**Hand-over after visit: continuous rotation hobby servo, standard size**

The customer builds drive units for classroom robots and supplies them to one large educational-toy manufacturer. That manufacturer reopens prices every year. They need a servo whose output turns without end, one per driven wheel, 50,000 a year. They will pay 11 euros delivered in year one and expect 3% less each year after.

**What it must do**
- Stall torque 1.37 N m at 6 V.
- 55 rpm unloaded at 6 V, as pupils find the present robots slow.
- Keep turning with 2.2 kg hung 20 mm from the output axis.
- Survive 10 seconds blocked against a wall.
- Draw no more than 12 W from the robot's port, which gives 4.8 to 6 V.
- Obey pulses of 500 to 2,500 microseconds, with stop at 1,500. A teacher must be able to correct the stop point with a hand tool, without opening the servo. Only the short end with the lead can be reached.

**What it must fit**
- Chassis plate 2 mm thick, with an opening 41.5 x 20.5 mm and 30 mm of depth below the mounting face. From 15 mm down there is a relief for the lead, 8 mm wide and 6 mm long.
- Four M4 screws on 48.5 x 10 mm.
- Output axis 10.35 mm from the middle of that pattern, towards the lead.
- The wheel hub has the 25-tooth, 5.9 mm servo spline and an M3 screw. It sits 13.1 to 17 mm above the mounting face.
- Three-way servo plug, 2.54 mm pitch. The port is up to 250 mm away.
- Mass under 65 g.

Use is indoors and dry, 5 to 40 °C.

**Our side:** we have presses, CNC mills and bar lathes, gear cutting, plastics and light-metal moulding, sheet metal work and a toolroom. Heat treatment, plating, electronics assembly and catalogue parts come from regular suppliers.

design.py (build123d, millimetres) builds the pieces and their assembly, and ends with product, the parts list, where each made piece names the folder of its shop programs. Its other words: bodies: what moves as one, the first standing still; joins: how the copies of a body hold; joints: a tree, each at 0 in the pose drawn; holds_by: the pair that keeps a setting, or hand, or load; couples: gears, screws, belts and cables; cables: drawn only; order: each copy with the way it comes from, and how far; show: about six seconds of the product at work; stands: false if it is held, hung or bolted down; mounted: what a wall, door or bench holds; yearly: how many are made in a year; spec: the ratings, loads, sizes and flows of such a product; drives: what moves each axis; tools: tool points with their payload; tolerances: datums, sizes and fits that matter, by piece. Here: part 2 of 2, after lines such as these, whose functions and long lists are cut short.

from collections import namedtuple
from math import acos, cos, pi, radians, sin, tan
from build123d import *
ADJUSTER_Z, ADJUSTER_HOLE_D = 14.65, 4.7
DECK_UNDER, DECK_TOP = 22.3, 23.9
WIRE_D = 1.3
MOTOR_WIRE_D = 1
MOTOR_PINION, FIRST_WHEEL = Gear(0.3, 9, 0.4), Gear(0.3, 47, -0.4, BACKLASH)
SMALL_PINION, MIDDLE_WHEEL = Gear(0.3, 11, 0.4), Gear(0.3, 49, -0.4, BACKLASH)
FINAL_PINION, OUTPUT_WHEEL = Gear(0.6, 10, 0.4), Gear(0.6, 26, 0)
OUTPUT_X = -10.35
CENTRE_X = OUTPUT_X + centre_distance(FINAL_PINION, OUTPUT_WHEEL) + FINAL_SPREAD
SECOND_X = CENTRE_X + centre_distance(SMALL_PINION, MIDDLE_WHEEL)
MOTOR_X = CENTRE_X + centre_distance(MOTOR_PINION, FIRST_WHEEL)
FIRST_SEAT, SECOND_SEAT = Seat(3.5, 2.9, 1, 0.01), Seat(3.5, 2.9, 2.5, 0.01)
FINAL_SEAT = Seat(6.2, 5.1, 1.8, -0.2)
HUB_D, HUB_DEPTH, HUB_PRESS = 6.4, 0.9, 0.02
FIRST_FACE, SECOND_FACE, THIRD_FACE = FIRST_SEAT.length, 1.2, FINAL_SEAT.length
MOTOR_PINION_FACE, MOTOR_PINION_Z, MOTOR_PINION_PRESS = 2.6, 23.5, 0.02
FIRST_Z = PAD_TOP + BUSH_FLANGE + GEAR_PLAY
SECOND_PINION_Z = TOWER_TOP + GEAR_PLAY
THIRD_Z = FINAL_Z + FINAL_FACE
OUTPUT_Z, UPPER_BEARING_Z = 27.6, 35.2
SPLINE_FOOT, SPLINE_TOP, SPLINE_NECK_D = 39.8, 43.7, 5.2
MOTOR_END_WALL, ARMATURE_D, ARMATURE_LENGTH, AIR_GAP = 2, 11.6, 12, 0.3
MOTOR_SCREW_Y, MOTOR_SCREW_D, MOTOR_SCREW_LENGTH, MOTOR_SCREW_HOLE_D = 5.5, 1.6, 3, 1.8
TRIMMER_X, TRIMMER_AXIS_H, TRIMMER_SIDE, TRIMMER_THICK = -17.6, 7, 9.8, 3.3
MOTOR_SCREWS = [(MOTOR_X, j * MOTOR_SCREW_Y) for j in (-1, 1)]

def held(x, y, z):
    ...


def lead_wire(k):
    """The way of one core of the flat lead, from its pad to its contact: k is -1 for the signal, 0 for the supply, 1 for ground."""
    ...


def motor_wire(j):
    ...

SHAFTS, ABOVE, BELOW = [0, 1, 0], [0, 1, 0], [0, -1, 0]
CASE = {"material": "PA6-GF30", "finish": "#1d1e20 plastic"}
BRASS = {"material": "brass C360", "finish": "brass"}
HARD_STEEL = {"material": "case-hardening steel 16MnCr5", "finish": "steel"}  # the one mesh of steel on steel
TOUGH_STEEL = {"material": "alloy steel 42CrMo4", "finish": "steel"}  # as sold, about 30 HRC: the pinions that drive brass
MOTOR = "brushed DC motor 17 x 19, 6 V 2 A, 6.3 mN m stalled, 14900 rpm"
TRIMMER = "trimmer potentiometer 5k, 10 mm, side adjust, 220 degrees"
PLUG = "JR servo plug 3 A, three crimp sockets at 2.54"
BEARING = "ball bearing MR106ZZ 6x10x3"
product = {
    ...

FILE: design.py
    "pieces": {
        "Top cover": {"folder": "top_cover", **CASE},
        "Middle case": {"folder": "middle_case", **CASE},
        "Bottom cover": {"folder": "bottom_cover", **CASE},
        "Grommet": {"folder": "grommet", "material": "TPE", "finish": "black rubber"},
        "Output gear": {"folder": "output_gear", **BRASS},
        "Third wheel": {"folder": "third_wheel", **HARD_STEEL},
        "Second wheel": {"folder": "second_wheel", **BRASS},
        "First wheel": {"folder": "first_wheel", **BRASS},
        "Final pinion": {"folder": "final_pinion", **TOUGH_STEEL},
        "Second pinion": {"folder": "second_pinion", **HARD_STEEL},
        "Small pinion": {"folder": "small_pinion", **TOUGH_STEEL},
        "Motor pinion": {"folder": "motor_pinion", **BRASS},
        "Pin bush": {"folder": "pin_bush", **BRASS},
        "Board": {"folder": "board", "material": "FR4", "finish": "green plastic"},
        "Case screw": {"bought": "TAPPING 2x32", "finish": "blackened steel"},
        "Motor screw": {"bought": "ISO7045 M1.6x3"},  # with a locking patch, which is not drawn
        "Centre pin": {"bought": "hardened and ground needle roller DIN 5402 2x13.8", "material": "bearing steel 100Cr6", "finish": "steel"},
        "Second pin": {"bought": "hardened and ground needle roller DIN 5402 1.5x9.8", "material": "bearing steel 100Cr6", "finish": "steel"},
        "Inner ring": {"bought": BEARING, "material": "bearing steel 100Cr6", "finish": "steel", "grams": 0.2},
        "Outer ring": {"bought": BEARING, "material": "bearing steel 100Cr6", "finish": "steel", "grams": 0.5},
        "Motor can": {"bought": MOTOR, "material": "steel", "finish": "zinc steel", "grams": 12.5,
                      "threads": [{"male": False, "d": MOTOR_SCREW_D, "pitch": 0.35, "from": [0, y, 0], "to": [0, y, -MOTOR_END_WALL]} for _, y in MOTOR_SCREWS]},
        "Motor rotor": {"bought": MOTOR, "material": "steel", "finish": "steel", "grams": 5.5},
        "Trimmer": {"bought": TRIMMER, "material": "PA6", "finish": "black plastic", "grams": 0.5},
        "Adjuster": {"bought": TRIMMER, "material": "steel", "finish": "nickel", "grams": 0.4},
        "Plug": {"bought": PLUG, "material": "PA6", "finish": "black plastic", "grams": 0.2},
        "Contact": {"bought": PLUG, "material": "phosphor bronze", "finish": "gold", "grams": 0.06},
    },
    "bodies": {
        "case": ["Middle case-1"],
        "output": ["Output gear-1", "Inner ring-1", "Outer ring-2"],  # both rings are close slip fits, so that cover and gear lift off; friction turns them
        "third gear": ["Third wheel-1", "Final pinion-1"],
        "second gear": ["Second wheel-1", "Second pinion-1"],
        "first gear": ["First wheel-1", "Small pinion-1"],
        "rotor": ["Motor rotor-1", "Motor pinion-1"],
        "adjuster": ["Adjuster-1"],
    },
    # The centre pin lies captive in its bushes. Pins and teeth run in synthetic gear grease with PTFE (friction 0.08 or less), which is not drawn
    "joins": [
        ["Final pinion-1", "Third wheel-1", "press"],
        ["Second pinion-1", "Second wheel-1", "press"],
        ["Small pinion-1", "First wheel-1", "press"],
        ["Motor pinion-1", "Motor rotor-1", "press"],
        ["Second pin-1", "Middle case-1", "press"],
        ["Pin bush-1", "Middle case-1", "press"],
        ["Pin bush-2", "Top cover-1", "press"],
        ["Outer ring-1", "Top cover-1", "press"],
        ["Inner ring-2", "Middle case-1", "press"],
        ["Trimmer-1", "Board-1", "solder"],
    ],
    # Plain press fits: the motor pinion's bore on the h6 shaft carries the motor's torque, and the final pinion's hub keeps the third wheel on its shoulder
    "tolerances": {
        "Motor pinion": {"features": [{"at": [0, 0, MOTOR_PINION_FACE / 2], "size": "H6"}]},
        "Final pinion": {"features": [{"at": [(HUB_D + HUB_PRESS) / 2, 0, FINAL_SEAT.length - HUB_DEPTH / 2], "size": "js6"}]},
    },
    "joints": [
        {"name": "output", "type": "hinge", "on": "case", "moves": "output", "at": held(OUTPUT_X, 0, UPPER_BEARING_Z), "axis": SHAFTS},
        {"name": "third gear", "type": "hinge", "on": "case", "moves": "third gear", "at": held(CENTRE_X, 0, THIRD_Z), "axis": SHAFTS},
        {"name": "second gear", "type": "hinge", "on": "case", "moves": "second gear", "at": held(SECOND_X, 0, SECOND_PINION_Z + SECOND_SEAT.length), "axis": SHAFTS},
        {"name": "first gear", "type": "hinge", "on": "case", "moves": "first gear", "at": held(CENTRE_X, 0, FIRST_Z + FIRST_FACE), "axis": SHAFTS},
        {"name": "rotor", "type": "hinge", "on": "case", "moves": "rotor", "at": held(MOTOR_X, 0, DECK_UNDER), "axis": SHAFTS},
        {"name": "trim", "type": "hinge", "on": "case", "moves": "adjuster", "at": held(TRIMMER_X, 0, ADJUSTER_Z), "axis": [0, 0, 1], "range": [-110, 110],
         "holds_by": ["Adjuster-1", "Trimmer-1"]},
    ],
    "couples": [
        {"follows": "third gear", "drive": "output", "ratio": -OUTPUT_WHEEL.teeth / FINAL_PINION.teeth, "between": ["Final pinion-1", "Output gear-1"]},
        {"follows": "second gear", "drive": "third gear", "ratio": -MIDDLE_WHEEL.teeth / SMALL_PINION.teeth, "between": ["Second pinion-1", "Third wheel-1"]},
        {"follows": "first gear", "drive": "second gear", "ratio": -MIDDLE_WHEEL.teeth / SMALL_PINION.teeth, "between": ["Small pinion-1", "Second wheel-1"]},
        {"follows": "rotor", "drive": "first gear", "ratio": -FIRST_WHEEL.teeth / MOTOR_PINION.teeth, "between": ["Motor pinion-1", "First wheel-1"]},
    ],
    # 6.3 mN m x 269 x 0.81 efficiency, greased = 1.37 N m stalled, a third of it rated; 14900 rpm / 269 = 55 rpm
    "drives": [{"joint": "output", "by": ["Motor can-1", "Motor rotor-1"], "rated": 0.44, "peak": 1.37, "speed": 330, "brake": False}],
    "tools": [{"on": "Output gear-1", "at": held(OUTPUT_X, 0, SPLINE_TOP), "payload_kg": 2.2}],
    # Supply: 4.8 to 6 V DC from the host, 0.19 A free and 2 A stalled, by the plug (3 A) and the red and brown cores (26 AWG) to J1; U5 makes 4 V for the amplifier.
    # Command: pulses of 500 to 2500 microseconds by the orange core to J1 and the servo amplifier U1 to U4; 1500 or no pulses stop the motor.
    # Motor: driven by the H-bridge of the MOSFETs Q1 to Q4 (12 A), by two red wires from M1. Trimmer: the reference of U1, on the board as RV1.
    # There is no brake, encoder, fan or stop button: the host cuts the supply.
    "cables": [
        {"d": WIRE_D, "finish": "#f08a28 plastic", "through": lead_wire(-1)},
        {"d": WIRE_D, "finish": "#cf3028 plastic", "through": lead_wire(0)},
        {"d": WIRE_D, "finish": "#62301f plastic", "through": lead_wire(1)},
        {"d": MOTOR_WIRE_D, "finish": "#cf3028 plastic", "through": motor_wire(-1)},
        {"d": MOTOR_WIRE_D, "finish": "#cf3028 plastic", "through": motor_wire(1)},
    ],
    # The lead comes with its plug crimped on; it is threaded through the grommet and soldered, with the motor wires, before the board goes in.
    "order": [
        {"put": ["Middle case-1"]},
        {"put": ["Pin bush-1"], "from": ABOVE, "travel": 10},
        # An anvil pin backs the shaft's tail while the pinion is pressed on
        {"group": "motor", "steps": [{"put": ["Motor can-1", "Motor rotor-1"]}, {"put": ["Motor pinion-1"], "from": ABOVE, "travel": 5}]},
        {"put": ["@motor"], "from": BELOW, "travel": 25},
        {"put": ["Motor screw-1", "Motor screw-2"], "from": ABOVE, "travel": 12},
        {"put": ["Centre pin-1", "Second pin-1"], "from": ABOVE, "travel": 10},
        {"group": "first gear", "steps": [{"put": ["First wheel-1"]}, {"put": ["Small pinion-1"], "from": ABOVE, "travel": 4}]},
        {"put": ["@first gear"], "from": ABOVE, "travel": 14},
        {"group": "second gear", "steps": [{"put": ["Second wheel-1"]}, {"put": ["Second pinion-1"], "from": ABOVE, "travel": 4}]},
        {"put": ["@second gear"], "from": ABOVE, "travel": 12},
        {"put": ["Outer ring-2", "Inner ring-2"], "from": ABOVE, "travel": 12},  # pressed onto the post by a sleeve on its inner ring
        {"put": ["Output gear-1"], "from": ABOVE, "travel": 12},
        {"group": "third gear", "steps": [{"put": ["Third wheel-1"]}, {"put": ["Final pinion-1"], "from": BELOW, "travel": 4}]},
        {"put": ["@third gear"], "from": ABOVE, "travel": 18},
        {"group": "top", "steps": [{"put": ["Top cover-1"]}, {"put": ["Pin bush-2"], "from": BELOW, "travel": 12},
                                   {"put": ["Outer ring-1", "Inner ring-1"], "from": BELOW, "travel": 14}]},
        {"put": ["@top"], "from": ABOVE, "travel": 20},
        {"group": "board", "steps": [{"put": ["Board-1"]}, {"put": ["Trimmer-1", "Adjuster-1"], "from": ABOVE, "travel": 5}]},
        {"put": ["@board"], "from": BELOW, "travel": 20},
        {"put": ["Grommet-1"], "from": BELOW, "travel": 6},
        {"put": ["Bottom cover-1"], "from": BELOW, "travel": 8},
        {"put": [f"Case screw-{n}" for n in (1, 2, 3, 4)], "from": BELOW, "travel": 35},
        {"put": ["Plug-1", "Contact-1", "Contact-2", "Contact-3"], "from": [1, 0, 0], "travel": 15},
    ],
    "show": [
        {"move": {"output": 720}, "seconds": 2.2, "steady": True},
        {"move": {"output": 810}, "seconds": 0.8},
        {"move": {"output": 90}, "seconds": 2.2, "steady": True},
        {"move": {"output": 0}, "seconds": 0.8},
    ],
    "stands": False,
    "mounted": ["Top cover-1"],
    "spec": {"grams": 56, "volts": 6, "watts": 12, "loads": [{"joint": "output", "newton_metres": 1.37}]},
}
